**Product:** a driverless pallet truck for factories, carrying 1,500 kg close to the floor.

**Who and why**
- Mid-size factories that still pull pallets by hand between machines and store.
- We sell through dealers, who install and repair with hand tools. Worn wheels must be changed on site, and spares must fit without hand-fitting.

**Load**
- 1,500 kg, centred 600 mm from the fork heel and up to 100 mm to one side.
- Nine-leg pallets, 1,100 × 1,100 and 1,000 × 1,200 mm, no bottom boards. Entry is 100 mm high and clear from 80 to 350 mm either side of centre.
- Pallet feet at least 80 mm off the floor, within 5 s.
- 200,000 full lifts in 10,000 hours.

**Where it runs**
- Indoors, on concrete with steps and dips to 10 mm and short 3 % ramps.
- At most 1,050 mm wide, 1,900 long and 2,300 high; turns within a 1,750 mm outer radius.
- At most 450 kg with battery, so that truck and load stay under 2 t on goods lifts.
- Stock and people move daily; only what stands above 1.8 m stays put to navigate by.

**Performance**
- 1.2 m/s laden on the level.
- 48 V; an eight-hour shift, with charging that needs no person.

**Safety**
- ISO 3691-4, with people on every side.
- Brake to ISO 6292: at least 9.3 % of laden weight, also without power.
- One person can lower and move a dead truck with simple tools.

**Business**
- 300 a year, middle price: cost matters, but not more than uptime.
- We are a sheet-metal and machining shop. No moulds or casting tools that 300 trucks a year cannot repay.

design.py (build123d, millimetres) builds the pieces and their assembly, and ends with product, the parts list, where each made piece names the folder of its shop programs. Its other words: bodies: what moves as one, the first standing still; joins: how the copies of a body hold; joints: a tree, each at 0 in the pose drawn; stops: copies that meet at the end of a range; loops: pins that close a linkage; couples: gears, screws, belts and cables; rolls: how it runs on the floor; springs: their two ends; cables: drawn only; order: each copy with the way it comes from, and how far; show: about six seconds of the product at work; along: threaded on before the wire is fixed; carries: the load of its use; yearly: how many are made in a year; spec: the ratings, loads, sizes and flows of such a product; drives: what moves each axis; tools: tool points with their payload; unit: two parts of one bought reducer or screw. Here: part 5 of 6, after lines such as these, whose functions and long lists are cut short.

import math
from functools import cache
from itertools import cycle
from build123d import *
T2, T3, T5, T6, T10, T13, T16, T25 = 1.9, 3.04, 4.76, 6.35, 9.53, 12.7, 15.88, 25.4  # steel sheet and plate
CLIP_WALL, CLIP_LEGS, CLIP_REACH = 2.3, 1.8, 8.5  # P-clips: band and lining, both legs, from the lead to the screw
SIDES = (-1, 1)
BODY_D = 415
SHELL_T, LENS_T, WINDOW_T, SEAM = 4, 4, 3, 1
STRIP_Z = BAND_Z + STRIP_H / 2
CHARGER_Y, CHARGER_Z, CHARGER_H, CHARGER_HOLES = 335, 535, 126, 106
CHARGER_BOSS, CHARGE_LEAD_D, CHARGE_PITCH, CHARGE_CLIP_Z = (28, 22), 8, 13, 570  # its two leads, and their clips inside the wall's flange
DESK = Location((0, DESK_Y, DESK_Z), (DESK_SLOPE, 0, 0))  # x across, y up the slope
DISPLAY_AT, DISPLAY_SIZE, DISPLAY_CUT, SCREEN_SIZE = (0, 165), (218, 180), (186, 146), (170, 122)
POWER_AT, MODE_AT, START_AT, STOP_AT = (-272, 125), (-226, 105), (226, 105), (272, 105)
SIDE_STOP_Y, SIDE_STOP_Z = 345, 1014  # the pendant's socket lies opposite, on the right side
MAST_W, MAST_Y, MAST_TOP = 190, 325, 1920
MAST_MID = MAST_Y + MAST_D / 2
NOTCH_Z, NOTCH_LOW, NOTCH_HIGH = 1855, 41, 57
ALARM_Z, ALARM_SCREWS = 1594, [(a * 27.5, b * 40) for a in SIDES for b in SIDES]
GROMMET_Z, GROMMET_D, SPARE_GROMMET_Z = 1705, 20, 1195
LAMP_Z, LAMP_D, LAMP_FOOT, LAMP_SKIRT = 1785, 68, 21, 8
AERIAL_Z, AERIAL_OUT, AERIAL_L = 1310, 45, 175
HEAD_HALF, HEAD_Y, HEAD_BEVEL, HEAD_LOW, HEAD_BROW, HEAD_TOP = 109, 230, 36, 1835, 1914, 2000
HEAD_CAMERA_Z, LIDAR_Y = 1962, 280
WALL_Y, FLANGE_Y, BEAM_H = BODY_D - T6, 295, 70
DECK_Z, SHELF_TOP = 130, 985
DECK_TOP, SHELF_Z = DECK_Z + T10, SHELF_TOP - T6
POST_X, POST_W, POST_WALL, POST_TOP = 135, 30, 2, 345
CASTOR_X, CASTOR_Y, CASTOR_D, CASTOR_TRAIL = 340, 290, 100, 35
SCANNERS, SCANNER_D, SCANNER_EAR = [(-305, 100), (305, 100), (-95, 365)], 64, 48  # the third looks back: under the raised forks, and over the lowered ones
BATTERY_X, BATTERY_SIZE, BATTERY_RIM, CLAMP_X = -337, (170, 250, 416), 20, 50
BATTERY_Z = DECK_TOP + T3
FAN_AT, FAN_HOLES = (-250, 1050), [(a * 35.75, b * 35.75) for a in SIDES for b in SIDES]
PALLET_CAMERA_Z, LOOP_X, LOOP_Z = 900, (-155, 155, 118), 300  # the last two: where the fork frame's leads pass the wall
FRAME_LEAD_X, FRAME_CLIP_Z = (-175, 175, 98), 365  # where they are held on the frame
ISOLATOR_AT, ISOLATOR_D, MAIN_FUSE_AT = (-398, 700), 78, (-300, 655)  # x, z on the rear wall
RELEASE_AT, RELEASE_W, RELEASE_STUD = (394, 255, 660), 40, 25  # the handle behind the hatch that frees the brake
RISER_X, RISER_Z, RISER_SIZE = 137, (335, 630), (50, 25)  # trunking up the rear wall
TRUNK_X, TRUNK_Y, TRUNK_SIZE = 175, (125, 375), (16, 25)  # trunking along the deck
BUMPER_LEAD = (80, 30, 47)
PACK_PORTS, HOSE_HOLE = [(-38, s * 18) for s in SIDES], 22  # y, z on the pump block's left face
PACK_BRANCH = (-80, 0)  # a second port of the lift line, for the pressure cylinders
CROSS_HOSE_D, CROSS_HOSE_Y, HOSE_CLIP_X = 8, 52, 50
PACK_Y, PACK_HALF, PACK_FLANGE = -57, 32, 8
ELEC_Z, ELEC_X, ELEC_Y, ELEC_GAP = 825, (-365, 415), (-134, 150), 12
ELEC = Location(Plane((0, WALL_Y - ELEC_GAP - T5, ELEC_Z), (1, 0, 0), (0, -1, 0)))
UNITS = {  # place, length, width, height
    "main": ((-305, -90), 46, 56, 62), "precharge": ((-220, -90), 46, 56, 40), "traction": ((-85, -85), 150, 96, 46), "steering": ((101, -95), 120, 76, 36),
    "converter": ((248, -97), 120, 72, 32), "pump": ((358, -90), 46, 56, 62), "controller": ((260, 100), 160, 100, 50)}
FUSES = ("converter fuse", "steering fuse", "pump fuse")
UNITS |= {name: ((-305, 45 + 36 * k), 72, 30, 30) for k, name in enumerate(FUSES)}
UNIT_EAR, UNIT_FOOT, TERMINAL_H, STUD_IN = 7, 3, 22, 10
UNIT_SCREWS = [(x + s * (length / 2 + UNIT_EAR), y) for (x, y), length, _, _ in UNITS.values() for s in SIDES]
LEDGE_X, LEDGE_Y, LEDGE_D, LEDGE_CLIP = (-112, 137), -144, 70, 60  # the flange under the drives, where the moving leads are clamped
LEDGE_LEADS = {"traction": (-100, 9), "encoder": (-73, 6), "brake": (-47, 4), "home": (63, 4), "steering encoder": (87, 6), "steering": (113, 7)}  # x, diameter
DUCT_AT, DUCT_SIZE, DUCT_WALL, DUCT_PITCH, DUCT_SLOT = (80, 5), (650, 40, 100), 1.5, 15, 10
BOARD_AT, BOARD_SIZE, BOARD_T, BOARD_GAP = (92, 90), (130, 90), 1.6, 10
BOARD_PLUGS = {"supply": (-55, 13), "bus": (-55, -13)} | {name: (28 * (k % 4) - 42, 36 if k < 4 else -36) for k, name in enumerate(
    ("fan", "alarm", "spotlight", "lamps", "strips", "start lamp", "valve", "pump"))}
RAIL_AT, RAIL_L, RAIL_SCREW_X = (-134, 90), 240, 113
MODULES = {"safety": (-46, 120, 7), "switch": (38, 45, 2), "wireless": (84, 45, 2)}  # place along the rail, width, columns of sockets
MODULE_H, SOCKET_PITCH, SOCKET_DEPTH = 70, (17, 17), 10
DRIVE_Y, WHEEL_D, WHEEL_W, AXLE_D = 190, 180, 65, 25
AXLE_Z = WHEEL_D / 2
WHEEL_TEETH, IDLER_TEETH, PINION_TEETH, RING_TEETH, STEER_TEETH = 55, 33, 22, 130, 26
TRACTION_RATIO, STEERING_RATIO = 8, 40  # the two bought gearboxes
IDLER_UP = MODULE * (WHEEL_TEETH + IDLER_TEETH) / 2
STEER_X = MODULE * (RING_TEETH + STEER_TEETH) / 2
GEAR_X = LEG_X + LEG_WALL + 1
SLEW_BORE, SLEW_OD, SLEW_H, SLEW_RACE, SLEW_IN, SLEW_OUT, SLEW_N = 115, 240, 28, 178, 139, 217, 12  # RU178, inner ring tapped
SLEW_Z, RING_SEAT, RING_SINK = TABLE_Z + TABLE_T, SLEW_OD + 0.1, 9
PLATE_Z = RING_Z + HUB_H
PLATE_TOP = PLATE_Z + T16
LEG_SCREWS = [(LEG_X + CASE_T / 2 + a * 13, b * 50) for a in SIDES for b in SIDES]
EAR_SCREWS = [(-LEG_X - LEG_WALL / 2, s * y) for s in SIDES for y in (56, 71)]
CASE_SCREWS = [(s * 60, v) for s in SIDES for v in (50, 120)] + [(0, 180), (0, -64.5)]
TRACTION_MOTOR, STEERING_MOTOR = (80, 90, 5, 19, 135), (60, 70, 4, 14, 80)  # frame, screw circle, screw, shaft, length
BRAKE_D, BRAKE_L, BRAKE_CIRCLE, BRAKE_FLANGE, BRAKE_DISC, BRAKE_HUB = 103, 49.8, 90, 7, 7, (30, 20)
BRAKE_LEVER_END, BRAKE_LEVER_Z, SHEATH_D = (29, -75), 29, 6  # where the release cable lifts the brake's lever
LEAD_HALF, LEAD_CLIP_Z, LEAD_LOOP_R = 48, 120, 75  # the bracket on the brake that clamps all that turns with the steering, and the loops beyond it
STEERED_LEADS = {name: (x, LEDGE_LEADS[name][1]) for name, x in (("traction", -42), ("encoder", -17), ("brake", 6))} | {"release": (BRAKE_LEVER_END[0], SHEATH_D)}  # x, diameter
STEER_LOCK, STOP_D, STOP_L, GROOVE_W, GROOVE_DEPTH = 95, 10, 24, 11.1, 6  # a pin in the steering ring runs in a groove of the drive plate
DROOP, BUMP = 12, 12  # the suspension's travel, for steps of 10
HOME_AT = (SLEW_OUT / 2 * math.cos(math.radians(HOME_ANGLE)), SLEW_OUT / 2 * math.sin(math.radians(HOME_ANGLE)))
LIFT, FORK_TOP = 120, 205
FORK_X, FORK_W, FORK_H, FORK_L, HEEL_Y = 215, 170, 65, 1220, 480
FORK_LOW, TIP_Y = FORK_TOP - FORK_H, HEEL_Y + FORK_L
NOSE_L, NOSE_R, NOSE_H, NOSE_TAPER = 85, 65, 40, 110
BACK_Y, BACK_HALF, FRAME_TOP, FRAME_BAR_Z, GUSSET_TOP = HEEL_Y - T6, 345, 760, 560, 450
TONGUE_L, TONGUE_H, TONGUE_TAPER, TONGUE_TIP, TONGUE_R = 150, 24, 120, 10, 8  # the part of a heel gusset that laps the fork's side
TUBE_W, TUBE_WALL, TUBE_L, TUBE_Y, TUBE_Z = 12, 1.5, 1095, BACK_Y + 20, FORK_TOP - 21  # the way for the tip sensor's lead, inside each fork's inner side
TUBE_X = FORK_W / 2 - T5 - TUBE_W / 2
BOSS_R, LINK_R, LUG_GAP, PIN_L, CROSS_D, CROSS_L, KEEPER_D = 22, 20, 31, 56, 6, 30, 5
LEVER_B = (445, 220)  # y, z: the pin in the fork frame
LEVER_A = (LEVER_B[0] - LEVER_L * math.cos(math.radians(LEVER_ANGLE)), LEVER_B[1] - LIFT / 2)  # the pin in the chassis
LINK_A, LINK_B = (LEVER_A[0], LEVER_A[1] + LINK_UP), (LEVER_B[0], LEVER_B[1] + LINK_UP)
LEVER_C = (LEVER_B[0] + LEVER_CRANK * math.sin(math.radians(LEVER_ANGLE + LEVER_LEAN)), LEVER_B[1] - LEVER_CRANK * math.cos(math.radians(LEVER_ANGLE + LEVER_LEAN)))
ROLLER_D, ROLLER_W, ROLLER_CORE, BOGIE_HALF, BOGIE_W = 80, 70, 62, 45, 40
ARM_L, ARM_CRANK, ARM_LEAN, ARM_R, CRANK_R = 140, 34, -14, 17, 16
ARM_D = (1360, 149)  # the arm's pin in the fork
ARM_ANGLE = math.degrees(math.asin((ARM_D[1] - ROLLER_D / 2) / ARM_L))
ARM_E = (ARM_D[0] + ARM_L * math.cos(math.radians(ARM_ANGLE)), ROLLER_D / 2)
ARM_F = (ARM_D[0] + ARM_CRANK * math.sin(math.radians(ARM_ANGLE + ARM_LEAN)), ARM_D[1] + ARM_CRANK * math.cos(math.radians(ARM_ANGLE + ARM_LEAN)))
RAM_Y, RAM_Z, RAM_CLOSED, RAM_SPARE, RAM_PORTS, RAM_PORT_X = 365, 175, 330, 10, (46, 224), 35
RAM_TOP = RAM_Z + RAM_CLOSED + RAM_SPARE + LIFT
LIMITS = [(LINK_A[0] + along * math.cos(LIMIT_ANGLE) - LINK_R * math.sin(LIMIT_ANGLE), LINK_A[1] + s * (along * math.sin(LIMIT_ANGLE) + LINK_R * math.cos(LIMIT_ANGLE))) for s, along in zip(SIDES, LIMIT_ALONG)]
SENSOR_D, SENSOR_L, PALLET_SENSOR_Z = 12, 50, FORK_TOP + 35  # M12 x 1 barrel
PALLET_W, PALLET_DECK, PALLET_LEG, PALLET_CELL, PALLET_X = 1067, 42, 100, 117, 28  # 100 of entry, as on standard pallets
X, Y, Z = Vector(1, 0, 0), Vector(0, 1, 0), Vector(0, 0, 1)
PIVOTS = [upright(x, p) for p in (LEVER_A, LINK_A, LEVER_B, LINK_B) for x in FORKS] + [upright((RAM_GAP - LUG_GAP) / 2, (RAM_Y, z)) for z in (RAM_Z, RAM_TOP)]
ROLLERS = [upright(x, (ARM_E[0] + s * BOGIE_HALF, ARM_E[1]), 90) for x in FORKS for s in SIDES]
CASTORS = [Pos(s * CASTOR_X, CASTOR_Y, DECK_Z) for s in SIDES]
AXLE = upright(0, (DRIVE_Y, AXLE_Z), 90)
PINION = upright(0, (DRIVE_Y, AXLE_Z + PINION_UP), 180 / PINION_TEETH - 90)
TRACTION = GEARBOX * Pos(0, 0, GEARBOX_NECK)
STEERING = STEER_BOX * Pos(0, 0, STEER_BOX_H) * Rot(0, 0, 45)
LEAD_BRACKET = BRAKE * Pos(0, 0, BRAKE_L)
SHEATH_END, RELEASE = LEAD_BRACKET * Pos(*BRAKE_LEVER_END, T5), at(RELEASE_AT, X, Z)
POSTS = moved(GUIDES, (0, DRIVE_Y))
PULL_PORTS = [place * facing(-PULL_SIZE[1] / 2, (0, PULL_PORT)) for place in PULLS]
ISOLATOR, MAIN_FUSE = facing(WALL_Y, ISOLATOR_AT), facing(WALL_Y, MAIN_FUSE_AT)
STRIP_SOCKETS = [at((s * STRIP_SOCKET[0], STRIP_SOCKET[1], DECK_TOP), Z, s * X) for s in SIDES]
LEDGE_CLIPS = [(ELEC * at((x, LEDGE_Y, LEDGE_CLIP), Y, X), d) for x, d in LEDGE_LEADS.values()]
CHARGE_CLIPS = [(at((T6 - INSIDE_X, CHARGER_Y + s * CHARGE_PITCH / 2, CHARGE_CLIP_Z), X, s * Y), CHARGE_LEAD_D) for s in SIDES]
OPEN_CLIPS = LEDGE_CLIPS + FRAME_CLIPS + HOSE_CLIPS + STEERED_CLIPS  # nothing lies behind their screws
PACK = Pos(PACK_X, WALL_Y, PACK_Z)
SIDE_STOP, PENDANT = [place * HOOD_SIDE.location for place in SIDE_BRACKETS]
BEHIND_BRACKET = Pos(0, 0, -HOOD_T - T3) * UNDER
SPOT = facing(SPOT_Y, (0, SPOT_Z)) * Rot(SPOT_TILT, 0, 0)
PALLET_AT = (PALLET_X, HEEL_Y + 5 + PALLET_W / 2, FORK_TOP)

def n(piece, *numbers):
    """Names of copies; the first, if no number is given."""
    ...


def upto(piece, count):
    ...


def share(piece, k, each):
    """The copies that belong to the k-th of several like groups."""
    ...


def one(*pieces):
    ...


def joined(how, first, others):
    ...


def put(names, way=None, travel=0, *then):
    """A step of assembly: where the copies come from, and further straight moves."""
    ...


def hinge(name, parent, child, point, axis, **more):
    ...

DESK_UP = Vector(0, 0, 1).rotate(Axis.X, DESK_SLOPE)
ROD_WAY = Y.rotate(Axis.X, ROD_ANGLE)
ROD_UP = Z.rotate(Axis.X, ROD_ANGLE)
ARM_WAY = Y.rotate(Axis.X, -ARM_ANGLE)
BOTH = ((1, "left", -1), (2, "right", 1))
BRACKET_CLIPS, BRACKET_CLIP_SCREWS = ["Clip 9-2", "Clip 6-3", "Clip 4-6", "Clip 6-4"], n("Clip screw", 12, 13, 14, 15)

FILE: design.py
BODIES = {
    "chassis": one("Deck"),
    "drive plate": one("Drive plate", "Slewing hub", "Slewing ring inner", "Steering gearbox", "Steering motor", "Steering switch") + upto("Hub screw", SLEW_N) + upto("Guide sleeve", 4) + upto("Guide bush", 8)
    + upto("Steering gearbox screw", 4) + upto("Steering motor screw", 4) + upto("Pressure rod", 2) + upto("Rod nut", 4),
    "steering pinion": one("Steering pinion", "Steering gearbox output", "Steering key", "Steering washer", "Steering washer screw"),
    "steering rotor": one("Steering rotor", "Steering gearbox input"),
    "turntable": one("Turntable", "Slewing ring outer", "Steering ring", "Gear case", "Case cover", "Bearing leg", "Traction gearbox", "Traction motor", "Brake", "Idler pin", "Idler washer", "Idler screw", "Steering stop")
    + upto("Ring screw", SLEW_N) + upto("Idler shim", 3) + upto("Leg dowel", 4) + upto("Brake screw", 3) + one("Bearing retainer", "Lead bracket", "Sheath end") + upto("Retainer screw", 4) + BRACKET_CLIPS + BRACKET_CLIP_SCREWS
    + upto("Leg screw", len(LEG_SCREWS)) + upto("Ear screw", len(EAR_SCREWS)) + upto("Case screw", len(CASE_SCREWS)) + upto("Gearbox screw", 4) + upto("Traction motor screw", 4) + upto("Axle bearing outer", 2) + upto("Idler bearing inner", 2),
    "drive wheel": one("Wheel centre", "Wheel tread", "Drive axle", "Wheel key", "Gear key", "Axle spacer", "Wheel gear") + n("End washer", 1, 3) + n("End screw", 1, 3) + upto("Axle bearing inner", 2),
    "idler": one("Idler gear") + upto("Idler bearing outer", 2),
    "drive pinion": one("Drive pinion", "Pinion key", "Traction gearbox output") + ["End washer-2", "End screw-2"],
    "traction rotor": one("Traction rotor", "Traction gearbox input", "Brake disc"),
    "cylinder": one("Cylinder barrel", "Burst valve", "Hose fitting"),
    "piston": one("Cylinder rod"),
    "fork frame": one("Back plate", "Frame bar", "Frame cap", "Frame cover", "Cover lip") + upto("Fork", 2) + upto("Fork tip", 2) + upto("Fork nose", 2) + upto("Pivot pad", 4) + upto("Frame rib", 4) + upto("Heel gusset", 4) + upto("Ram head", 2)
    + upto("Photo sensor", 3) + upto("Arm pin", 2) + n("Pivot pin", 5, 6, 7, 8, 10) + n("Keeper screw", 5, 6, 8, 9, 10) + upto("Rear keeper screw", 2)
    + share("Pivot shim", 2, 8) + upto("Arm shim", 4) + upto("Cable tube", 2) + upto("Tube bush", 4) + n("Clip 4", 3, 4, 5) + n("Clip screw", 7, 8, 9),
    "upper links": upto("Upper link", 2) + one("Torsion tube") + upto("Link bush", 8),
    "pallet": one("Pallet"),
}
# The welds are MAG fillets, throat 3 on sheet and 5 on plate; bevelled edges are first welded right through. The pivots of fork frame, upper links and arms are reamed in line afterwards, from both sides.
# No reamer reaches those of the chassis: cheeks and ram's feet are reamed and tapped first, and welded on jig bars that pass through all lugs of an axis.
# Screws that clamp only metal are set with medium threadlocker. The gear case is greased, and its cover sealed with compound.
# Bushes, keys and the drive axle's inner rings grip by the tolerances that they are sold to (H7 bore, N9 keyway, j6 shaft), and are drawn size on size
JOINS = [
    *joined("weld", "Deck-1", one("Rear wall") + upto("Deck rib", 2) + upto("Battery tray", 2) + upto("Front post", 2) + upto("Cheek", 4) + upto("Ram foot", 2) + n("Stop block", 3, 4)),
    *joined("weld", "Rear wall-1", one("Shelf", "Base plate", "Release bracket") + upto("Cheek", 4) + upto("Ram foot", 2) + upto("Finger guard", 2)),
    *[join for k in (1, 2) for join in joined("weld", f"Stop block-{k}", share("Cheek", k, 2))],
    *joined("weld", "Torsion tube-1", upto("Upper link", 2)),
    *joined("weld", "Base plate-1", one("Bumper rail") + upto("Front post", 2)),
    *joined("weld", "Camera bar-1", upto("Front post", 2)),
    *joined("weld", "Shelf-1", one("Mast beam") + upto("Console strap", 2) + upto("Side bracket", 2)),
    *joined("weld", "Back plate-1", one("Frame bar", "Frame cap") + upto("Fork", 2) + upto("Frame rib", 4) + upto("Heel gusset", 4) + upto("Ram head", 2)),
    *joined("weld", "Frame cap-1", one("Frame cover") + upto("Frame rib", 4) + upto("Ram head", 2)),
    *joined("weld", "Frame bar-1", n("Frame rib", 2, 3) + upto("Ram head", 2)),
    *joined("weld", "Head hood-1", one("Head yoke", "Head top")),
    ["Mast-1", "Mast foot-1", "weld"],
    *joined("glue", "Skirt-1", one("Window") + upto("Diffuser", 2) + upto("Light strip", 2)),
    ["Bumper edge-1", "Bumper rail-1", "glue"],
    ["Cover lip-1", "Frame cover-1", "glue"],
    *joined("glue", "Rear wall-1", upto("Wall trunking", 2)),
    *joined("glue", "Deck-1", upto("Deck trunking", 2)),
    *joined("snap", "Mast-1", one("Grommet", "Blind grommet")),
    *[[f"Guard plug-{k}", f"Finger guard-{k}", "snap"] for k in (1, 2)],
    *joined("snap", "Rear wall-1", upto("Wall grommet", 3)),
    ["Plate grommet-1", "Base plate-1", "snap"],
    ["Plate grommet-2", "Electrical plate-1", "snap"],
    ["Deck grommet-1", "Deck-1", "snap"],
    *[[f"Tube plug-{k}", f"Front post-{k}", "press"] for k in (1, 2)],
    *[[f"Tube bush-{k + end}", f"Cable tube-{k}", "press"] for k in (1, 2) for end in (0, 2)],
    *joined("press", "Mast-1", upto("Mast nut", 4) + upto("Cover nut", 6)),
    *[join for k in (1, 2) for join in joined("press", f"Console strap-{k}", share("Panel nut", k, 2))],
    *joined("clamp", "Mounting rail-1", one("Safety controller", "Ethernet switch", "Wireless client")),  # each snaps on by a spring clip, which is drawn shut
    *joined("press", "Drive plate-1", upto("Guide sleeve", 4)),
    *[[f"Guide bush-{k + end}", f"Guide sleeve-{k}", "press"] for k in range(1, 5) for end in (0, 4)],
    *joined("press", "Drive axle-1", upto("Axle bearing inner", 2) + one("Wheel key")),
    ["Axle bearing outer-1", "Bearing leg-1", "press"],
    ["Axle bearing outer-2", "Gear case-1", "press"],
    *joined("press", "Turntable-1", upto("Leg dowel", 4)),
    ["Steering stop-1", "Steering ring-1", "press"],
    ["Brake disc-1", "Traction rotor-1", "press"],  # keyed, H7 on k6
    *joined("press", "Idler gear-1", upto("Idler bearing outer", 2)),
    ["Pinion key-1", "Traction gearbox output-1", "press"],
    ["Steering key-1", "Steering gearbox output-1", "press"],
    *[[f"{name} rotor-1", f"{name} gearbox input-1", "press"] for name in ("Traction", "Steering")],  # the keyed shaft slides into the gearbox's clamping hub
    *[[f"Cross pin-{k}", f"Pivot pin-{len(PIVOTS) + k}", "press"] for k in range(1, 5)],
]
JOINTS = [
    {"name": "suspension", "type": "slide", "on": "chassis", "moves": "drive plate", "at": [*POSTS[0], PLATE_Z], "axis": [0, 0, 1], "range": [-DROOP, BUMP]},
    hinge("steering", "drive plate", "turntable", (0, DRIVE_Y, SLEW_Z), Z, range=[-STEER_LOCK, STEER_LOCK]),  # the controller uses 90 of it
    hinge("steering pinion", "drive plate", "steering pinion", (STEER_X, DRIVE_Y, PLATE_TOP), Z),
    hinge("steering rotor", "drive plate", "steering rotor", STEERING.position, Z),
    hinge("traction", "turntable", "drive wheel", AXLE.position, X),
    hinge("idler", "turntable", "idler", (GEAR_X, DRIVE_Y, AXLE_Z + IDLER_UP), X),
    hinge("drive pinion", "turntable", "drive pinion", PINION.position, X),
    hinge("traction rotor", "turntable", "traction rotor", TRACTION.position, Z),
    hinge("cylinder foot", "chassis", "cylinder", (0, RAM_Y, RAM_Z), X),
    {"name": "lift", "type": "slide", "on": "cylinder", "moves": "piston", "at": [0, RAM_Y, RAM_Z + RAM_CLOSED], "axis": [0, 0, 1], "range": [-LIFT, 0]},
    hinge("cylinder head", "piston", "fork frame", (0, RAM_Y, RAM_TOP), X),
    hinge("upper links", "chassis", "upper links", (FORK_X, *LINK_A), X),
    {"name": "pallet", "type": "slide", "on": "fork frame", "moves": "pallet", "at": list(PALLET_AT), "axis": [0, 1, 0], "range": [0, FORK_L + 50], "loose": True},  # the pallet stays on the floor, and the truck drives out from under it
]
LOOPS = []
WHEELS = [["traction", "Wheel tread-1"]]
for k, side, s in BOTH:
    x = s * FORK_X
    BODIES |= {
        f"{side} lever": n("Lever", k) + share("Lever bush", k, 6),
        f"{side} rod": [f"{piece}-{k}" for piece in ("Push rod", "Clevis", "Left-hand clevis", "Jam nut", "Left-hand jam nut")] + n("Pivot pin", 10 + k, 12 + k) + n("Cross pin", k, 2 + k),
        f"{side} arm": share("Arm plate", k, 2) + n("Arm bridge", k) + n("Arm crank", k) + share("Arm bush", k, 4) + share("Crank bush", k, 2),
        f"{side} bogie": share("Bogie plate", k, 2) + share("Trunnion", k, 2) + share("Roller axle", k, 2) + share("Roller pin", k, 4) + share("Roller spacer", k, 2) + share("Roller shim", k, 4) + share("Roller bearing inner", k, 4),
        f"{side} castor": n("Castor fork", k),
        f"{side} castor wheel": n("Castor wheel", k),
    }
    JOINS += [
        *joined("weld", f"Fork-{k}", n("Fork tip", k) + n("Fork nose", k) + n("Cable tube", k) + share("Pivot pad", k, 2) + share("Heel gusset", k, 2) + share("Frame rib", k, 2)),
        [f"Fork nose-{k}", f"Fork tip-{k}", "weld"],
        *joined("weld", f"Arm bridge-{k}", share("Arm plate", k, 2) + n("Arm crank", k)),
        *joined("press", f"Lever-{k}", share("Lever bush", k, 6)),
        *joined("press", f"Upper link-{k}", share("Link bush", k, 4)),
        *joined("press", f"Arm crank-{k}", share("Crank bush", k, 2)),
    ]
    JOINTS += [
        hinge(f"{side} lever", "chassis", f"{side} lever", (x, *LEVER_A), X),
        hinge(f"{side} rod", f"{side} lever", f"{side} rod", (x, *LEVER_C), X),
        hinge(f"{side} arm", "fork frame", f"{side} arm", (x, *ARM_D), X),
        hinge(f"{side} bogie", f"{side} arm", f"{side} bogie", (x, *ARM_E), X, range=[-62, 10], holds_by="load"),  # it swings freely, and the floor keeps it level; the range is that of its use
        hinge(f"{side} castor", "chassis", f"{side} castor", CASTORS[k - 1].position, Z),
        hinge(f"{side} castor wheel", f"{side} castor", f"{side} castor wheel", (s * CASTOR_X, CASTOR_Y + CASTOR_TRAIL, CASTOR_D / 2), X),
    ]
    LOOPS += [{"between": between, "at": [x, *point], "axis": [1, 0, 0]} for *between, point in ((f"{side} lever", "fork frame", LEVER_B), ("upper links", "fork frame", LINK_B), (f"{side} rod", f"{side} arm", ARM_F))]
    WHEELS.append([f"{side} castor wheel", f"Castor wheel-{k}"])
    for j, end in ((2 * k - 1, "front"), (2 * k, "rear")):
        roller = f"{side} {end} roller"
        BODIES[roller] = n("Roller core", j) + n("Roller tread", j) + share("Roller bearing outer", j, 2)
        JOINS += [*joined("press", f"Roller core-{j}", share("Roller bearing outer", j, 2)), *joined("press", f"Roller axle-{j}", share("Roller pin", j, 2)),
                  *joined("press", f"Arm plate-{j}", share("Arm bush", j, 2)), [f"Trunnion-{j}", f"Bogie plate-{j}", "press"]]
        JOINTS.append(hinge(roller, f"{side} bogie", roller, ROLLERS[j - 1].position, X))
        WHEELS.append([roller, f"Roller tread-{j}"])


def bearing(name, k):
    return [f"{name} bearing inner-{k}", f"{name} bearing outer-{k}"]


def group(name, *steps):
    return {"group": name, "steps": list(steps)}


def bushed(piece, k, bush_name, each):
    """A lever with its bushes pressed in from both sides."""
    names = share(bush_name, k, each)
    return [put(n(piece, k)), put(names[::2], -X, 15), put(names[1::2], X, 15)]


def arm_steps(k):
    left, right = 2 * k - 1, 2 * k
    steps = [put(n("Arm bridge", k)), put(n("Arm crank", k), -ARM_WAY, 40), put(n("Arm plate", left), -X, 20), put(n("Arm plate", right), X, 20)]
    for j, s in ((left, -1), (right, 1)):
        steps += [put(n("Crank bush", j), s * X, 15, 60 * Z), put(n("Arm bush", 2 * j - 1), s * X, 15), put(n("Arm bush", 2 * j), -s * X, 15, -60 * Z)]
    for j, s in ((left, -1), (right, 1)):
        steps += [group(f"bogie side {j}", put(n("Bogie plate", j)), put(n("Trunnion", j), s * X, 15)), put(f"@bogie side {j}", -s * X, 20, -80 * Z)]
    for j in (left, right):
        steps += [group(f"roller {j}", put(n("Roller core", j) + n("Roller tread", j)), put(bearing("Roller", 2 * j - 1), -X, 20), put(n("Roller spacer", j), X, 70), put(bearing("Roller", 2 * j), X, 20)),
                  put(f"@roller {j}", -Z, 100), put(share("Roller shim", j, 2), -Z, 50), put(n("Roller axle", j), X, 120), put(share("Roller pin", j, 2), -Z, 50)]
    return steps


def linkage_steps(k, s):
    return [
        group(f"arm {k}", *arm_steps(k)),
        group(f"lever {k}", *bushed("Lever", k, "Lever bush", 6)),
        group(f"linkage {k}", put(n("Push rod", k)), put(n("Left-hand jam nut", k), -ROD_WAY, 50), put(n("Jam nut", k), ROD_WAY, 50), put(n("Left-hand clevis", k), -ROD_WAY, 40), put(n("Clevis", k), ROD_WAY, 40),
              put(f"@arm {k}", ROD_WAY, 80), put(n("Pivot pin", 12 + k), X, 60), put(n("Cross pin", 2 + k), ROD_UP, 35),
              put(f"@lever {k}", -Y, 100), put(n("Pivot pin", 10 + k), X, 60), put(n("Cross pin", k), -ROD_UP, 60)),
        put(f"@linkage {k}", -Z, 130), put(share("Arm shim", k, 2), -Z, 60), put(n("Arm pin", k), s * X, 180), put(n("Keeper screw", 8 + k), -Y, 35, -40 * Z),
        put(share("Pivot shim", 4 + k, 2), -Y, 50), put(n("Pivot pin", 4 + k), -s * X, 120, -60 * Y), put(n("Keeper screw", 4 + k), -Y, 45),
    ]


ORDER = [  # harness and hoses are laid as their units go in, before the covers
    put("Deck-1"), put(upto("Deck rib", 2), -Z, 20), put("Rear wall-1", Y, 150), put(upto("Ram foot", 2), -Y, 100), put(upto("Cheek", 4), Z, 900), put(upto("Stop block", 2), -Y, 150), put(upto("Battery tray", 2), Z, 50, -500 * Y), put(n("Stop block", 3, 4), Z, 30),
    put(upto("Finger guard", 2), Y, 20), put("Release bracket-1", -Y, 50), put(upto("Front post", 2), -Y, 50),
    put("Camera bar-1", Z, 100), put("Base plate-1", -Z, 20), put("Bumper rail-1", -Z, 20), put("Shelf-1", Z, 200), put(one("Mast beam"), Z, 200), put(upto("Console strap", 2) + upto("Side bracket", 2), Z, 200),
    put(upto("Panel nut", 4), -DESK_UP, 10), put(upto("Tube plug", 2) + one("Deck grommet"), Z, 20), put(upto("Wall grommet", 3), -Y, 10), put("Plate grommet-1", Z, 10), put(upto("Wall trunking", 2), -Y, 150, 60 * Z, -300 * Y),
    group("fork frame",
          put("Back plate-1"), put(upto("Frame rib", 4), -Y, 60), put("Frame bar-1", -Y, 60), put(upto("Ram head", 2), -Y, 60), put("Frame cap-1", Z, 20), put("Frame cover-1", Z, 20), put(upto("Fork", 2), -Z, 90), put(upto("Heel gusset", 4), -Y, TONGUE_L + 60),
          put(upto("Pivot pad", 4), -Z, 70), *[put(n("Cable tube", k), s * X, 20, -70 * Z) for k, _, s in BOTH], put(upto("Fork tip", 2), Z, 20), put(upto("Fork nose", 2), -Z, 50), put("Cover lip-1", Z, 20),
          *[put(n("Tube bush", k), -Y, 14, s * 20 * X, -80 * Z) for k, _, s in BOTH], put(n("Tube bush", 3, 4), Y, 14, -80 * Z),
          put(upto("Photo sensor", 2), -Y, 15, -80 * Z), put("Photo sensor-3", -Y, 60), put(n("Clip 4", 3, 4, 5), -Y, 20), put(n("Clip screw", 7, 8, 9), -Y, 20),
          *linkage_steps(1, -1), *linkage_steps(2, 1)),
    group("power pack", put(one("Pump block", "Pump motor", "Oil tank", "Lowering valve")), put(upto("Flange screw", 2), Z, 190), put(n("Flange screw", 3, 4), -Z, 210)),
    put("@power pack", -Y, 420), put(upto("Pump screw", 2), Y, 30), put(n("Hose fitting", 2, 3, 4), -X, 12, -400 * Y),
    put("@fork frame", Y, 250), put(upto("Pivot shim", 4), -Y, 50),
    put("Pivot pin-1", X, 140, 60 * Z, -300 * Y), put("Pivot pin-2", -X, 140, 60 * Z, -300 * Y), put(upto("Keeper screw", 2), -Y, 45),
    put(one("Cylinder barrel", "Cylinder rod"), -Y, 100), put(n("Pivot pin", 9, 10), -X, 60), put(n("Keeper screw", 7, 8), -Y, 45), put(one("Burst valve", "Hose fitting"), X, 15), put(upto("Lift switch", 2), -X, 20),
    put("Depth camera-2", -Y, 40), put(n("Camera screw", 3, 4), Y, 20),
    put([name for k in (1, 2) for name in n("Castor plate", k) + n("Castor fork", k) + n("Castor wheel", k)], -Z, 120),
    put(n("Castor screw", 1, 2, 5, 6), -Z, 25, -25 * X, -100 * Z), put(n("Castor screw", 3, 4, 7, 8), -Z, 25, 25 * X, -100 * Z),
    put(upto("Deck trunking", 2), Z, 10), put(upto("Clip 8", 2), Z, 20), put(n("Clip screw", 10, 11), Z, 20),
    put("Safety scanner-3", Z, 70, -200 * Y, 240 * Z, -250 * Y), put(n("Scanner screw", 5, 6), Z, 50, -200 * Y, 200 * Z, -200 * Y),
    put(upto("Pressure cylinder", 2) + upto("Pressure rod", 2), -Y, 300), put(upto("Cylinder screw", 8), Z, 110), put(["Hose fitting-5", "Hose tee-1"], -Y, 15), put(upto("Rod nut", 2), Z, 50),
    put(upto("Strip socket", 2), Z, 20), put(n("Clip screw", len(OPEN_CLIPS) + 1, len(OPEN_CLIPS) + 2), Z, 20),
    put(upto("Guide post", 4), Z, 260, -400 * Y),
    group("drive unit",
          group("wheel set", put("Drive axle-1"), put("Wheel key-1", Z, 10), put(one("Wheel centre", "Wheel tread"), -X, 100), put("Axle spacer-1", -X, 30), put(bearing("Axle", 1), -X, 20),
                put("End washer-3", -X, 10), put("End screw-3", -X, 30)),
          group("idler set", put("Idler gear-1"), put(bearing("Idler", 1), -X, 15), put("Idler shim-2", X, 15), put("Idler shim-3", X, 15), put(bearing("Idler", 2), X, 15), put("Idler pin-1", X, 50), put("Idler shim-1", -X, 25)),
          put("Gear case-1"), put(bearing("Axle", 2), -X, 20), put("Bearing retainer-1", -X, 10), put(upto("Retainer screw", 4), -X, 25), put("@idler set", X, 60), put("Idler washer-1", -X, 10), put("Idler screw-1", -X, 25),
          put(one("Traction gearbox", "Traction gearbox input", "Traction gearbox output"), -X, 50), put(upto("Gearbox screw", 4), X, 70), put("Pinion key-1", PINION.x_axis.direction, 5, 45 * X), put("Drive pinion-1", X, 40),
          put("@wheel set", -X, 60), put("Gear key-1", X, 40), put("Wheel gear-1", X, 40), put(upto("End washer", 2), X, 15), put(upto("End screw", 2), X, 30),
          put("Case cover-1", X, 10), put(upto("Case screw", len(CASE_SCREWS)), X, 15),
          put("Turntable-1", Z, 100), put(upto("Leg dowel", 2), Z, 40), put(upto("Leg screw", len(LEG_SCREWS)), Z, 100),
          put("Bearing leg-1", -X, 90), put(n("Leg dowel", 3, 4), -Z, 45), put(upto("Ear screw", len(EAR_SCREWS)), -Z, 50),
          put(one("Slewing ring outer", "Slewing ring inner"), Z, 80), put("Steering ring-1", Z, 60), put(upto("Ring screw", SLEW_N), Z, 70), put("Steering stop-1", Z, 30),
          put("Slewing hub-1", Z, 60),
          group("drive plate", put("Drive plate-1"), put(upto("Guide sleeve", 4), -Z, 20), put(upto("Guide bush", 4), Z, 15), put(n("Guide bush", 5, 6, 7, 8), -Z, 15),
                put(one("Steering gearbox", "Steering gearbox input", "Steering gearbox output"), Z, 50), put(upto("Steering gearbox screw", 4), Z, 100),
                put("Steering key-1", X.rotate(Axis.Z, 180 / STEER_TEETH), 6, -30 * Z), put("Steering pinion-1", -Z, 35), put("Steering washer-1", -Z, 10), put("Steering washer screw-1", -Z, 20)),
          put("@drive plate", Z, 90), put(upto("Hub screw", SLEW_N), Z, 60), put("Steering switch-1", Z, 25),
          put(one("Steering motor", "Steering rotor"), Z, 40), put(upto("Steering motor screw", 4), Z, 130), put(one("Traction motor", "Traction rotor"), Z, 40), put(upto("Traction motor screw", 4), Z, 230),
          put(one("Brake", "Brake disc"), Z, 40), put("Brake screw-1", Z, 75)),
    put("@drive unit", Z, 355, -400 * Y), put(upto("Post nut", 4), -Z, 30), put(n("Rod nut", 3, 4), Z, 25),  # posts and rods are tightened once the drive plate has lined them up
    put(upto("Spring", 4), Z, 230, -400 * Y), put(upto("Spring cap", 4), Z, 230, -400 * Y), put(n("Post nut", 5, 6, 7, 8), Z, 150, -400 * Y),
    group("upper links",  # their shims are stuck on with grease
          put("Torsion tube-1"), put("Upper link-1", -X, 20), put("Upper link-2", X, 20), put(upto("Link bush", 8)[::2], -X, 15), put(upto("Link bush", 8)[1::2], X, 15),
          put(n("Pivot shim", 5, 7, 13, 15), -X, 5), put(n("Pivot shim", 6, 8, 14, 16), X, 5)),
    put("@upper links", -Y, 480), *[step for k, _, s in BOTH for step in (put(n("Pivot pin", 2 + k, 6 + k), s * X, 280), put(n("Guard plug", k), s * X, 10))],
    put(n("Keeper screw", 3, 4), -Y, 45), put(upto("Rear keeper screw", 2), Y, 45),
    put(one("Charging block") + upto("Charging contact", 2), -Y, 80), put(upto("Charging screw", 2), -X, 30), put(n("Clip 8", 3, 4), X, 20), put(upto("Short clip screw", 2), X, 20),
    put("Battery-1", Z, 45, -450 * Y), put(upto("Battery clamp", 2), Z, 45, -450 * Y), put(upto("Clamp screw", 2), -Y, 15), put(upto("Safety scanner", 2), Z, 70), put(upto("Scanner screw", 4), Z, 50),
    put("Fuse holder-1", -Y, 20), put(n("Unit screw", len(UNIT_SCREWS) + 1, len(UNIT_SCREWS) + 2), -Y, 50), put("Isolator handle-1", Y, 20), put("Isolator-1", -Y, 20),
    put("Depth camera-3", Y, 20), put(n("Camera screw", 5, 6), -Y, 20), put(upto("Plate standoff", 6), -Y, 15),
    group("electrical plate",
          put("Electrical plate-1"), put("Plate grommet-2", -Y, 10),
          put(one("Navigation controller", "Converter", "Steering drive", "Traction drive", "Precharge unit", "Pump fuse", "Mounting rail") + upto("Contactor", 2) + upto("Branch fuse", 2), -Y, 20),
          put(upto("Unit screw", len(UNIT_SCREWS)) + upto("Rail screw", 2), -Y, 80), put("Safety controller-1", X, 230, -50 * Y), put("Ethernet switch-1", X, 110, -50 * Y), put("Wireless client-1", X, 65, -50 * Y),
          put(upto("Board standoff", 4), -Y, 15), put("Output board-1", -Y, 20), put(upto("Board screw", 4), -Y, 15),
          put(upto("Clip 4", 2) + upto("Clip 6", 2) + one("Clip 7", "Clip 9"), Z, 20), put(upto("Clip screw", len(LEDGE_CLIPS)), Z, 20),
          put("Wiring duct-1", -Y, 20), put(upto("Duct screw", 3), -Y, 110), put("Duct lid-1", -Y, 20)),
    put("@electrical plate", -Y, 420), put(upto("Plate screw", 6), -Y, 80),
    put("Lead bracket-1", -Y, 200), put(n("Brake screw", 2, 3), Z, 75), put("Sheath end-1", Z, 15), put(BRACKET_CLIPS, -Y, 20), put(BRACKET_CLIP_SCREWS, -Y, 20), put("Release handle-1", X, 40), put("Release nut-1", -X, 35),
    put("Fan-1", Z, 160), put(upto("Fan screw", 4), -Y, 40),
    group("mast",
          put("Mast foot-1"), put("Mast-1", Z, 20), put(upto("Mast nut", 4), Y, 10), put(upto("Cover nut", 6), -Y, 10), put(one("Grommet", "Blind grommet"), -Y, 10), put("Voice alarm-1", Y, 90), put(upto("Alarm screw", 4), -Y, 20),
          *[step for k, _, s in BOTH for step in (put(n("Lamp foot", k) + n("Lamp dome", k) + n("Aerial", k), s * X, 20), put(n("Lamp nut", k) + n("Aerial nut", k), -s * X, 40, 70 * Y))],
          put("Spot bracket-1", -Y, 20), put(upto("Bracket screw", 2), -Y, 80), put(one("Spotlight", "Spot lens"), -Y, 70), put("Spot screw-1", -X, 20), put("Spot screw-2", X, 20),
          group("head", put("Head hood-1"), put("Head yoke-1", Y, 100), put("Head top-1", Z, 10), put("Navigation scanner-1", Z, 10), put(upto("Lidar screw", 4), -Z, 170),
                put("Depth camera-1", -Y, 10), put(upto("Camera screw", 2), Y, 190)),
          put("@head", Z, 100), put(upto("Head screw", 2), -Y, 100), put("Mast cover-1", Y, 10), put(upto("Mast cover screw", 6), Y, 15)),
    put("@mast", Z, 200), put(upto("Foot screw", 6), Z, 110, -400 * Y),
    put("Bumper edge-1", -Y, 440),
    group("skirt", put("Skirt-1"), put("Window-1", -Y, 10), put("Diffuser-1", -X - Y, 20), put("Diffuser-2", X - Y, 20), put("Light strip-1", X + Y, 20), put("Light strip-2", Y - X, 20)),
    put("@skirt", -Y, 430), put(upto("Skirt screw", 2), -X, 15), put(n("Skirt screw", 3, 4), X, 15),
    put("Shell-1", -Y, 430), put(upto("Shell screw", 3), -X, 15), put(n("Shell screw", 4, 5, 6), X, 15), put("Hatch-1", X, 20), put(upto("Hatch screw", 2), X, 15),

    put("Console hood-1", Z, 200, -450 * Y), put(["Side stop button-1", "Stop mushroom-2"], SIDE_STOP.z_axis.direction, 20), put("Pendant socket-1", PENDANT.z_axis.direction, 20),
    *[put(name, -place.z_axis.direction, 20, -s * 170 * X, 85 * Z, -130 * Y, 150 * Z) for name, place, s in (("Contact block-5", SIDE_STOP, -1), ("Socket nut-1", PENDANT, 1))],  # through the opening under the panel
    group("panel", put("Console panel-1"), put(one("Display", "Display screen", "Start button", "Start lens", "Stop button", "Stop mushroom") + upto("Selector switch", 2) + upto("Handle", 2), DESK_UP, 40),
          put(upto("Display screw", 4) + upto("Handle screw", 4) + upto("Contact block", 4), -DESK_UP, 40)),
    put("@panel", DESK_UP, 70), put(upto("Panel screw", 4), DESK_UP, 20),
    put("Pallet-1", Z, 150),
]


# ---- Harness and hoses

def cable(d, *way, finish="black rubber", bend=3.5):
    """A cable along straight runs, with bends of so many diameters where they meet. A body's name stands before the corners that it carries."""
    body, corners, owners = "chassis", [], []
    for item in way:
        if isinstance(item, str):
            body = item
        else:
            corners.append(Vector(item))
            owners.append(body)
    runs = [b - a for a, b in zip(corners, corners[1:])]
    points = [(owners[0], corners[0], runs[0])]
    for owner, corner, before, after in zip(owners[1:], corners[1:], runs, runs[1:]):
        reach = bend * d * math.tan(math.radians(before.get_angle(after)) / 2)
        points += [(owner, corner - before.normalized() * reach, before), (owner, corner + after.normalized() * reach, after)]
    points.append((owners[-1], corners[-1], runs[-1]))
    return {"d": d, "finish": finish, "through": [[owner, list(point), list(run.normalized())] for owner, point, run in points]}


def on_plate(x, y, z):
    return (ELEC * Pos(x, y, z)).position


def terminal(name, along, row):
    """A place on a unit's upper (1) or lower (-1) terminal strip."""
    (x, y), _, width, _ = UNITS[name]
    return on_plate(x + along, y + row * (width / 2 + 5), TERMINAL_H)


def stud(name, side):
    (x, y), length, _, height = UNITS[name]
    return on_plate(x + side * (length / 2 - STUD_IN), y, height + 7)


def coil(name, row=1):
    """A contactor's coil plug (1), or that of its mirror contact (-1)."""
    (x, y), _, _, height = UNITS[name]
    return on_plate(x, y + 20 * row, height)


def port(name, column, row):
    """A socket of a rail module; columns count from the left, rows from the top."""
    along, _, columns = MODULES[name]
    return on_plate(RAIL_AT[0] + along + (column - (columns + 1) / 2) * SOCKET_PITCH[0], RAIL_AT[1] + (2.5 - row) * SOCKET_PITCH[1], MODULE_H - SOCKET_DEPTH)


def plug(name, side=0):
    u, v = BOARD_PLUGS[name]
    return on_plate(BOARD_AT[0] + u + 2 * side, BOARD_AT[1] + v, BOARD_GAP + BOARD_T)


def ahead(point, y):
    return Vector(point.X, y, point.Z)


def patch(d, a, b, y, **more):
    """A lead between two sockets of the electrical plate."""
    return cable(d, a, ahead(a, y), ahead(b, y), b, **more)


def into(point, y):
    """The last corners of a lead that ends in a socket, along the lane y."""
    return [ahead(point, y), point]


def clamped(name):
    """The last corners of a moving lead: through its clip on the plate's flange, to its drive."""
    x, d = LEDGE_LEADS[name]
    return into(on_plate(x, LEDGE_Y + d / 2 + CLIP_WALL, TERMINAL_H), 275)


def through_bracket(name, *way, **more):
    """What turns with the steering, as far as its clip on the lead bracket."""
    x, d = STEERED_LEADS[name]
    return cable(d, "turntable", *way, *[(LEAD_BRACKET * Pos(x, -d / 2 - CLIP_WALL, LEAD_CLIP_Z + z)).position for z in (-35, 15)], **more)


def steered(name, *way, **more):
    """A lead of the traction motor or its brake. Between two clips it runs round a slack loop, beside the other two."""
    rising, (*_, over, end) = through_bracket(name, *way, **more), [Vector(point) for point in clamped(name)]
    x, y, _ = rising["through"][-1][1]
    back, front = over.X - 20, y - 2 * LEAD_LOOP_R
    loop = [((x + (back - x) / 3, y - LEAD_LOOP_R, over.Z + 2.3 * LEAD_LOOP_R), (-0.2, -1, 0)), ((x + (back - x) * 0.7, front, over.Z + 1.15 * LEAD_LOOP_R), (-0.2, 0, -1))]
    fixed = cable(rising["d"], (back, y - LEAD_LOOP_R, over.Z), (back, DRIVE_Y + 30, over.Z), over, end)
    return rising | {"through": rising["through"] + [["chassis", list(point), list(Vector(run).normalized())] for point, run in loop] + fixed["through"]}


def release_cable():
    """The sheath, over a slack arch to the handle, and the wire from its end to the brake's lever."""
    foot, top, tail = SHEATH_END.position, (SHEATH_END * Pos(0, 0, 16)).position, Vector(RELEASE_AT) - RELEASE_STUD * X
    rising = through_bracket("release", top, top + 24 * Z, bend=7)
    fixed = cable(SHEATH_D, (140, DRIVE_Y, 860), (270, DRIVE_Y + 30, 860), (270, tail.Y, tail.Z), tail, bend=12)
    yield rising | {"through": rising["through"] + fixed["through"]}
    yield cable(2, "turntable", foot, foot - (T5 + BRAKE_L - BRAKE_LEVER_Z) * Z, finish="steel")


LANES = cycle(on_plate(0, 0, DUCT_SIZE[2] - 8 - 4.5 * k).Y for k in range(4))
DUCT_Z, RISER_Y, UNDER_SHELF = ELEC_Z + DUCT_AT[1], WALL_Y - RISER_SIZE[1] / 2, SHELF_Z - 8


def to_duct(way, y):
    """From a socket, or along corners that end in a place (x, z) on the lane y, into the wiring duct: by the nearest slot, or at its left end."""
    *before, (x, z) = way if isinstance(way, list) else [way, (way.X, way.Z)]
    slot = DUCT_AT[0] + DUCT_PITCH * round((x - DUCT_AT[0]) / DUCT_PITCH) if x > DUCT_AT[0] - DUCT_SIZE[0] / 2 else x
    off = abs(z - DUCT_Z)
    return [*before, (x, y, z), (x + (slot - x) * off / (off - DUCT_SIZE[1] / 2), y, DUCT_Z)]


def ducted(d, a, b, **more):
    """A lead that runs along the wiring duct."""
    y = next(LANES)
    return cable(d, *to_duct(a, y), *to_duct(b, y)[::-1], **more)


def up_wall(x, y=RISER_Y):
    """Up the wall, and forward between the torsion tube and the electrical plate."""
    return [(x, y, RISER_Z[1] + 38), (x, RISER_Z[1] + 38)]


def along_deck(s, k, front):
    """The k-th lead through the deck's trunking on one side, and on through that of the wall."""
    x, z, rise = s * TRUNK_X, DECK_TOP + 6.5 + 6 * k, s * (RISER_X - 8 + 7 * k)
    return [(x, front, z), (x, RISER_Y, z), (rise, RISER_Y, RISER_Z[0] - 20), *up_wall(rise)]


def down_mast(x, y, lane, socket_at):
    """Down the mast, under the shelf, and into a socket."""
    return [(x, y, UNDER_SHELF), (x, lane, UNDER_SHELF), *into(socket_at, lane)]


def from_desk(place, depth=42):
    """From behind the console panel, through the shelf's window."""
    start, turn = [(DESK * Pos(*place, -z)).position for z in (depth, depth + 12)]
    return [start, turn, (turn.X, turn.Y, SHELF_Z - 20), (turn.X, SHELF_Z - 20)]


def along_fork(s):
    """From a fork's tip through its cable tube, and past the heel gusset."""
    x, inner = s * FORK_X, s * (FORK_X - TUBE_X)
    tail = Vector(x, TIP_Y - SENSOR_L, FORK_TOP - T5 - NOSE_H / 2)
    return [tail, tail - 12 * Y, (inner, tail.Y - 40, TUBE_Z), (inner, TUBE_Y + TUBE_L, TUBE_Z), (inner, TUBE_Y - 8, TUBE_Z), (inner + s * 24, BACK_Y - 17, TUBE_Z)]


def from_frame(way, k, socket_at):
    """Up the back plate to a clip, over a slack arch and through the wall. The arch's ends are level at half lift, so it never draws tight."""
    foot, x, held, y = LOOP_Z + 20, LOOP_X[k], FRAME_LEAD_X[k], BACK_Y - 2 - CLIP_WALL
    rising = cable(4, "fork frame", *way, (held, y, foot), (held, y, foot + LIFT / 2))
    fixed = ducted(4, [(x, BODY_D + 18, foot), (x, BODY_D + 18, LOOP_Z), (x, WALL_Y - 18, LOOP_Z), *up_wall(x, WALL_Y - 18)], socket_at)
    return rising | {"through": rising["through"] + fixed["through"]}


RED, BLUE, GREEN, ORANGE = "red rubber", "blue rubber", "green rubber", "orange rubber"
BATTERY_PLUG = Vector(BATTERY_X, WALL_Y - 85, BATTERY_Z + BATTERY_SIZE[2] + 22)
PUMP_STUDS = [(PACK * Pos(s * 18, PACK_Y, 204)).position for s in SIDES]
FUSE_STUDS = [(MAIN_FUSE * Pos(s * (UNITS[FUSES[0]][1] / 2 - STUD_IN), 0, UNITS[FUSES[0]][3] + 7)).position for s in SIDES]
ISOLATOR_STUDS = [(ISOLATOR * Pos(0, s * 16, ISOLATOR_D + 7)).position for s in SIDES]
MOTOR_PLUGS = [(place * Pos(0, -frame / 2 - out, z)).position for place, (frame, *_, length) in ((TRACTION, TRACTION_MOTOR), (STEERING, STEERING_MOTOR)) for out, z in ((16, length - 19), (8, length + 12))]
BRAKE_LEAD = [(LEAD_BRACKET * Pos(STEERED_LEADS["brake"][0], 0.5 - BRAKE_D / 2 - out, z)).position for out, z in ((0, -7), (16, -7), (16, 25))]
ASKEW = -STEERING.y_axis.direction
PORT_ENDS = [(PACK * Pos(-74, *p)).position for p in PACK_PORTS + [PACK_BRANCH]]
SIDE_CONTACT, PENDANT_BACK = (SIDE_STOP * BEHIND_BRACKET * Pos(0, 0, 42)).position, (PENDANT * Pos(0, 0, -14)).position
CHARGE_LEADS = [(place * Pos(0, 0, d / 2 + CLIP_WALL)).position for place, d in CHARGE_CLIPS]
SPOT_BACK = (SPOT * Pos(0, -22, -22)).position


def leads():
    charge_plus, charge_minus, minus, plus = [BATTERY_PLUG + (a * 10, b * 15, 0) for a in SIDES for b in SIDES]
    power, encoder, steer_power, steer_encoder = MOTOR_PLUGS
    main_in, main_out, pump_in, pump_out = [stud(name, s) for name in ("main", "pump") for s in SIDES]
    yield from [  # 48 V
        cable(8, plus, plus + 35 * Z, FUSE_STUDS[1], finish=RED),
        cable(8, FUSE_STUDS[0], ahead(FUSE_STUDS[0], ISOLATOR_STUDS[0].Y), ISOLATOR_STUDS[0], finish=RED),
        cable(8, ISOLATOR_STUDS[1], main_in, finish=RED),
        cable(8, main_out, *into(terminal("traction", -52, -1), main_out.Y), finish=RED),
        cable(8, minus, minus + 45 * Z, (-235, 325, 672), *into(terminal("traction", -38, -1), 325)),
        cable(4, main_in, main_in + 40 * Z, stud("precharge", 1) + (0, -15, 40), stud("precharge", 1), finish=RED),
        cable(4, main_out, stud("precharge", -1), finish=RED),
        cable(5, main_in, main_in + (-15, 0, 90), stud("converter fuse", -1), finish=RED),
        cable(6, main_out, main_out + (-55, 0, 140), stud("steering fuse", -1), finish=RED),
        cable(6, stud("steering fuse", -1), stud("pump fuse", -1), finish=RED),
        ducted(5, stud("converter fuse", 1), terminal("converter", 42, 1), finish=RED),
        ducted(5, stud("steering fuse", 1), terminal("steering", 39, 1), finish=RED),
        ducted(5, stud("pump fuse", 1), [pump_in, (pump_in.X + 5, pump_in.Z + 45)], finish=RED),
        cable(5, pump_out, pump_out - 60 * Z, PUMP_STUDS[1] + 25 * Z, PUMP_STUDS[1], finish=RED),
        ducted(5, [PUMP_STUDS[0], PUMP_STUDS[0] + 25 * Z, (335, 685)], terminal("traction", -45, 1)),
        ducted(5, terminal("traction", -30, 1), terminal("steering", 24, 1)),
        patch(5, terminal("steering", 42, -1), terminal("converter", -40, -1), 345),
        *[cable(CHARGE_LEAD_D, (clip.X, clip.Y, CHARGER_Z + CHARGER_BOSS[1] / 2 - 1), (clip.X, clip.Y, 620), (end.X, end.Y, 620), end, finish=colour)
          for clip, end, colour in zip(CHARGE_LEADS, (charge_plus, charge_minus), (RED, "black rubber"))]]
    supplied = terminal("controller", 45, -1), plug("supply"), port("safety", 5, 2), port("switch", 1, 4), terminal("traction", -15, 1), terminal("steering", -6, 1)
    yield from [  # 24 V, CAN and Ethernet
        *[ducted(4, terminal("converter", 12 * k - 42, 1), socket_at, finish=RED) for k, socket_at in enumerate(supplied)],
        ducted(4, [BATTERY_PLUG, BATTERY_PLUG + 25 * Z, (-258, 690)], terminal("controller", 30, -1), finish=BLUE),
        ducted(4, terminal("controller", 15, -1), plug("bus", -1), finish=BLUE),
        ducted(4, plug("bus", 1), terminal("steering", 9, 1), finish=BLUE),
        ducted(4, terminal("steering", -36, 1), terminal("traction", 30, 1), finish=BLUE),
        ducted(5, terminal("controller", 0, -1), port("switch", 2, 4), finish=GREEN),
        patch(5, port("safety", 7, 1), port("switch", 2, 1), 290, finish=GREEN),
        patch(5, port("switch", 1, 1), port("wireless", 1, 4), 298, finish=GREEN)]
    yield from [  # motors; the leads of the traction motor and its brake are torsion cables, clamped at both ends of their loops
        steered("traction", power, power - 36 * Y, power + (-30, -36, 110), finish=ORANGE),
        steered("encoder", encoder, encoder - 24 * Y, encoder + (-15, -24, 90), finish=GREEN),
        steered("brake", *BRAKE_LEAD),
        *release_cable(),
        cable(7, "drive plate", steer_power, steer_power + 30 * ASKEW, steer_power + 30 * ASKEW + 120 * Z, "chassis", (150, 170, 720), *clamped("steering"), finish=ORANGE),
        cable(6, "drive plate", steer_encoder, steer_encoder + 24 * ASKEW, steer_encoder + 24 * ASKEW + 80 * Z, "chassis", (130, 170, 710), *clamped("steering encoder"), finish=GREEN),
        cable(4, "drive plate", (HOME_AT[0], DRIVE_Y + HOME_AT[1], PLATE_TOP + SENSOR_L - T16 - 1), (HOME_AT[0], DRIVE_Y + HOME_AT[1], 415), (105, 95, 440), (130, 120, 600), "chassis", (112, 170, 700), *clamped("home"))]
    x, y = SCANNERS[2]
    tail, behind_tube = FORK_X - LUG_GAP / 2 - SENSOR_L, LIMITS[1][0]
    yield from [  # the safety controller's inputs
        ducted(4, [(tail, *LIMITS[0]), (102, *LIMITS[0]), (102, behind_tube, LINK_A[1]), *up_wall(102, behind_tube)], port("safety", 7, 4)),
        ducted(4, [(tail, *LIMITS[1]), (110, *LIMITS[1]), *up_wall(110, behind_tube)], port("safety", 7, 3)),
        from_frame([(SENSOR_D / 2, HEEL_Y - SENSOR_L + 8, PALLET_SENSOR_Z), (55, HEEL_Y - SENSOR_L + 16, PALLET_SENSOR_Z)], 2, port("safety", 7, 2)),
        *[ducted(5, [(u - s * 38, v, DECK_TOP + 25), *along_deck(s, 2, v)], port("safety", 2 + s, 2)) for s, (u, v) in zip(SIDES, SCANNERS)],
        ducted(5, [(x, y, DECK_TOP + 42), (x, y, DECK_TOP + 70), (-118, RISER_Y, RISER_Z[0] - 20), *up_wall(-118)], port("safety", 2, 2)),
        ducted(4, [(BUMPER_LEAD[0], 0, BUMPER_LEAD[2]), BUMPER_LEAD, (*BUMPER_LEAD[:2], DECK_TOP + 20), *along_deck(1, 1, 65)], port("safety", 4, 2)),
        *[from_frame(along_fork(s), k, port("safety", k + 1, 3)) for k, s in enumerate(SIDES)],
        *[ducted(4, from_desk(place), port("safety", column, 1)) for place, column in ((STOP_AT, 1), (START_AT, 4), (MODE_AT, 5))],
        ducted(4, [SIDE_CONTACT, (-270, SIDE_STOP_Y, SIDE_CONTACT.Z - 4), (-270, 330, SHELF_Z - 10), (-260, 920)], port("safety", 3, 1)),
        ducted(5, [PENDANT_BACK, (270, SIDE_STOP_Y, PENDANT_BACK.Z - 6), (270, 330, SHELF_Z - 10), (260, 920)], port("safety", 2, 1)),
        ducted(4, terminal("traction", 15, 1), port("safety", 5, 3), finish=GREEN),
        ducted(4, terminal("steering", -21, 1), port("safety", 6, 3), finish=GREEN),
        ducted(4, coil("main", -1), port("safety", 2, 4)),
        *[ducted(4, plug(name), port("safety", column, 4)) for name, column in (("valve", 5), ("pump", 6))]]
    valve, winding = (PACK * Pos(22, -134, 40)).position, (PACK * Pos(0, PACK_Y - 25, 190)).position
    yield from [  # its outputs
        ducted(4, port("safety", 4, 3), terminal("traction", 0, 1)),
        ducted(4, port("safety", 1, 4), coil("main")),
        ducted(4, port("safety", 4, 4), coil("precharge")),
        ducted(4, port("safety", 3, 3), coil("pump")),
        cable(4, *into(coil("pump", -1), 310)[::-1], winding + 25 * Z, winding),
        ducted(4, port("safety", 6, 2), [valve, valve + 120 * Z, (380, 700)])]
    yield from [  # console
        ducted(5, from_desk(DISPLAY_AT, 28), terminal("controller", -52, -1), finish=GREEN),
        ducted(4, from_desk(POWER_AT), terminal("converter", 30, 1)),
        ducted(4, from_desk((START_AT[0], START_AT[1] + 14)), plug("start lamp"))]
    yield from [  # cameras, navigation scanner and aerials
        ducted(5, [(0, SHELL_T + POST_W, STRIP_Z), (0, 53, STRIP_Z), (-POST_X, 42, STRIP_Z), (-POST_X, 42, DECK_TOP + 25), *along_deck(-1, 1, 65)], port("switch", 2, 3), finish=GREEN),
        cable(5, (0, BODY_D, PALLET_CAMERA_Z), (0, 290, PALLET_CAMERA_Z), *into(port("switch", 1, 3), 290), finish=GREEN),
        cable(5, (0, HEAD_Y, HEAD_CAMERA_Z), (0, 350, HEAD_CAMERA_Z), (-75, 385, HEAD_CAMERA_Z - 10), (-75, 392, NOTCH_Z - 20), (-55, 388, LAMP_Z - 60), *down_mast(-55, 388, 280, port("switch", 1, 2)), finish=GREEN),
        cable(5, (0, LIDAR_Y, HEAD_TOP + T3), (0, LIDAR_Y, HEAD_CAMERA_Z + 12), (0, 350, HEAD_CAMERA_Z + 12), (75, 385, HEAD_CAMERA_Z), (75, 392, NOTCH_Z - 20), (55, 388, LAMP_Z - 60), (55, 388, 1200),
              (-45, 388, 1050), *down_mast(-45, 388, 274, port("switch", 2, 2)), finish=GREEN),
        *[cable(3, (s * (MAST_W / 2 - 12), MAST_MID, AERIAL_Z), (4 * s - 28, MAST_MID, AERIAL_Z), *down_mast(4 * s - 28, MAST_MID, 308 + 2 * s, port("wireless", k, 1))) for k, _, s in BOTH]]
    yield from [  # outputs of the board
        *[cable(4, (s * (MAST_W / 2 - 14), MAST_MID, LAMP_Z), (s * 50, MAST_MID, LAMP_Z), (s * 50, MAST_MID - 10, 1250), (s * 3 + 20, 350, 1100), (s * 3 + 20, 350, SHELF_Z - 20), *into(plug("lamps", s), 350)) for s in SIDES],
        cable(4, SPOT_BACK, SPOT_BACK + (0, 14, -3), (0, MAST_Y - 20, GROMMET_Z), (0, 385, GROMMET_Z), (0, 385, 1200), (50, 342, 1050), (50, 342, SHELF_Z - 15), *into(plug("spotlight"), 342)),
        cable(4, (20, MAST_Y + 27, ALARM_Z - 50), (20, MAST_Y + 27, 1400), (35, 356, 1150), (35, 356, SHELF_Z - 12), *into(plug("alarm"), 356)),
        ducted(4, [(FAN_AT[0], WALL_Y - 18, FAN_AT[1] - 40), (FAN_AT[0], WALL_Y - 18, SHELF_TOP + 10), (-200, 316, SHELF_TOP + 10), (-200, 316, 950), (-200, 900)], plug("fan"))]
    for s, place in zip(SIDES, STRIP_SOCKETS):  # the skirt parts at these two sockets
        x, y, z = place.position
        yield cable(4, (x, SHELL_T + 2, STRIP_Z), (x, y, STRIP_Z), (x, y, z + 26))
        yield ducted(4, [(x, y + 7.5, z + 9), (x, 60, z + 9), *along_deck(s, 0, 100)], plug("strips", s))
    for z, end in zip(RAM_PORTS, PORT_ENDS):  # pressure hose, and the rod side's drain
        yield cable(10, "cylinder", (RAM_PORT_X + 22, RAM_Y, RAM_Z + z), (98, RAM_Y, RAM_Z + z), "chassis", (145, end.Y, end.Z), end)
    left, branch, run = (PULL_PORTS[0] * Pos(0, 0, 22)).position, (PULL_PORTS[1] * Pos(20, 0, 18)).position, (PULL_PORTS[1] * Pos(0, 0, 36)).position
    low = DECK_TOP + CROSS_HOSE_D / 2 + CLIP_WALL
    yield cable(CROSS_HOSE_D, PORT_ENDS[2], PORT_ENDS[2] - 32 * X, branch + (35, 0, 90), branch + 35 * X, branch)  # the pressure cylinders' hoses
    yield cable(CROSS_HOSE_D, run, ahead(run, CROSS_HOSE_Y), (150, CROSS_HOSE_Y, low), (-150, CROSS_HOSE_Y, low), ahead(left, CROSS_HOSE_Y), left)


WHEEL_TURN = 360 / (math.pi * WHEEL_D)  # degrees for each mm driven
SET_DOWN = FORK_TOP - PALLET_LEG  # the forks sink so far until the pallet stands
APPROACH, PULL_OUT = 400, FORK_L + 50
TRACTION_GEARING = TRACTION_RATIO * WHEEL_TEETH / PINION_TEETH
STEERING_GEARING = STEERING_RATIO * RING_TEETH / STEER_TEETH


def forks_down(by):
    """The joints with the forks lowered: the bogies stay flat on the floor."""
    level = math.degrees(math.asin((ARM_D[1] - ROLLER_D / 2 - by) / ARM_L)) - ARM_ANGLE
    return {"lift": -by, "left bogie": level, "right bogie": level}


product = {
    "name": "Driverless low-lift pallet truck",
    "yearly": 300,
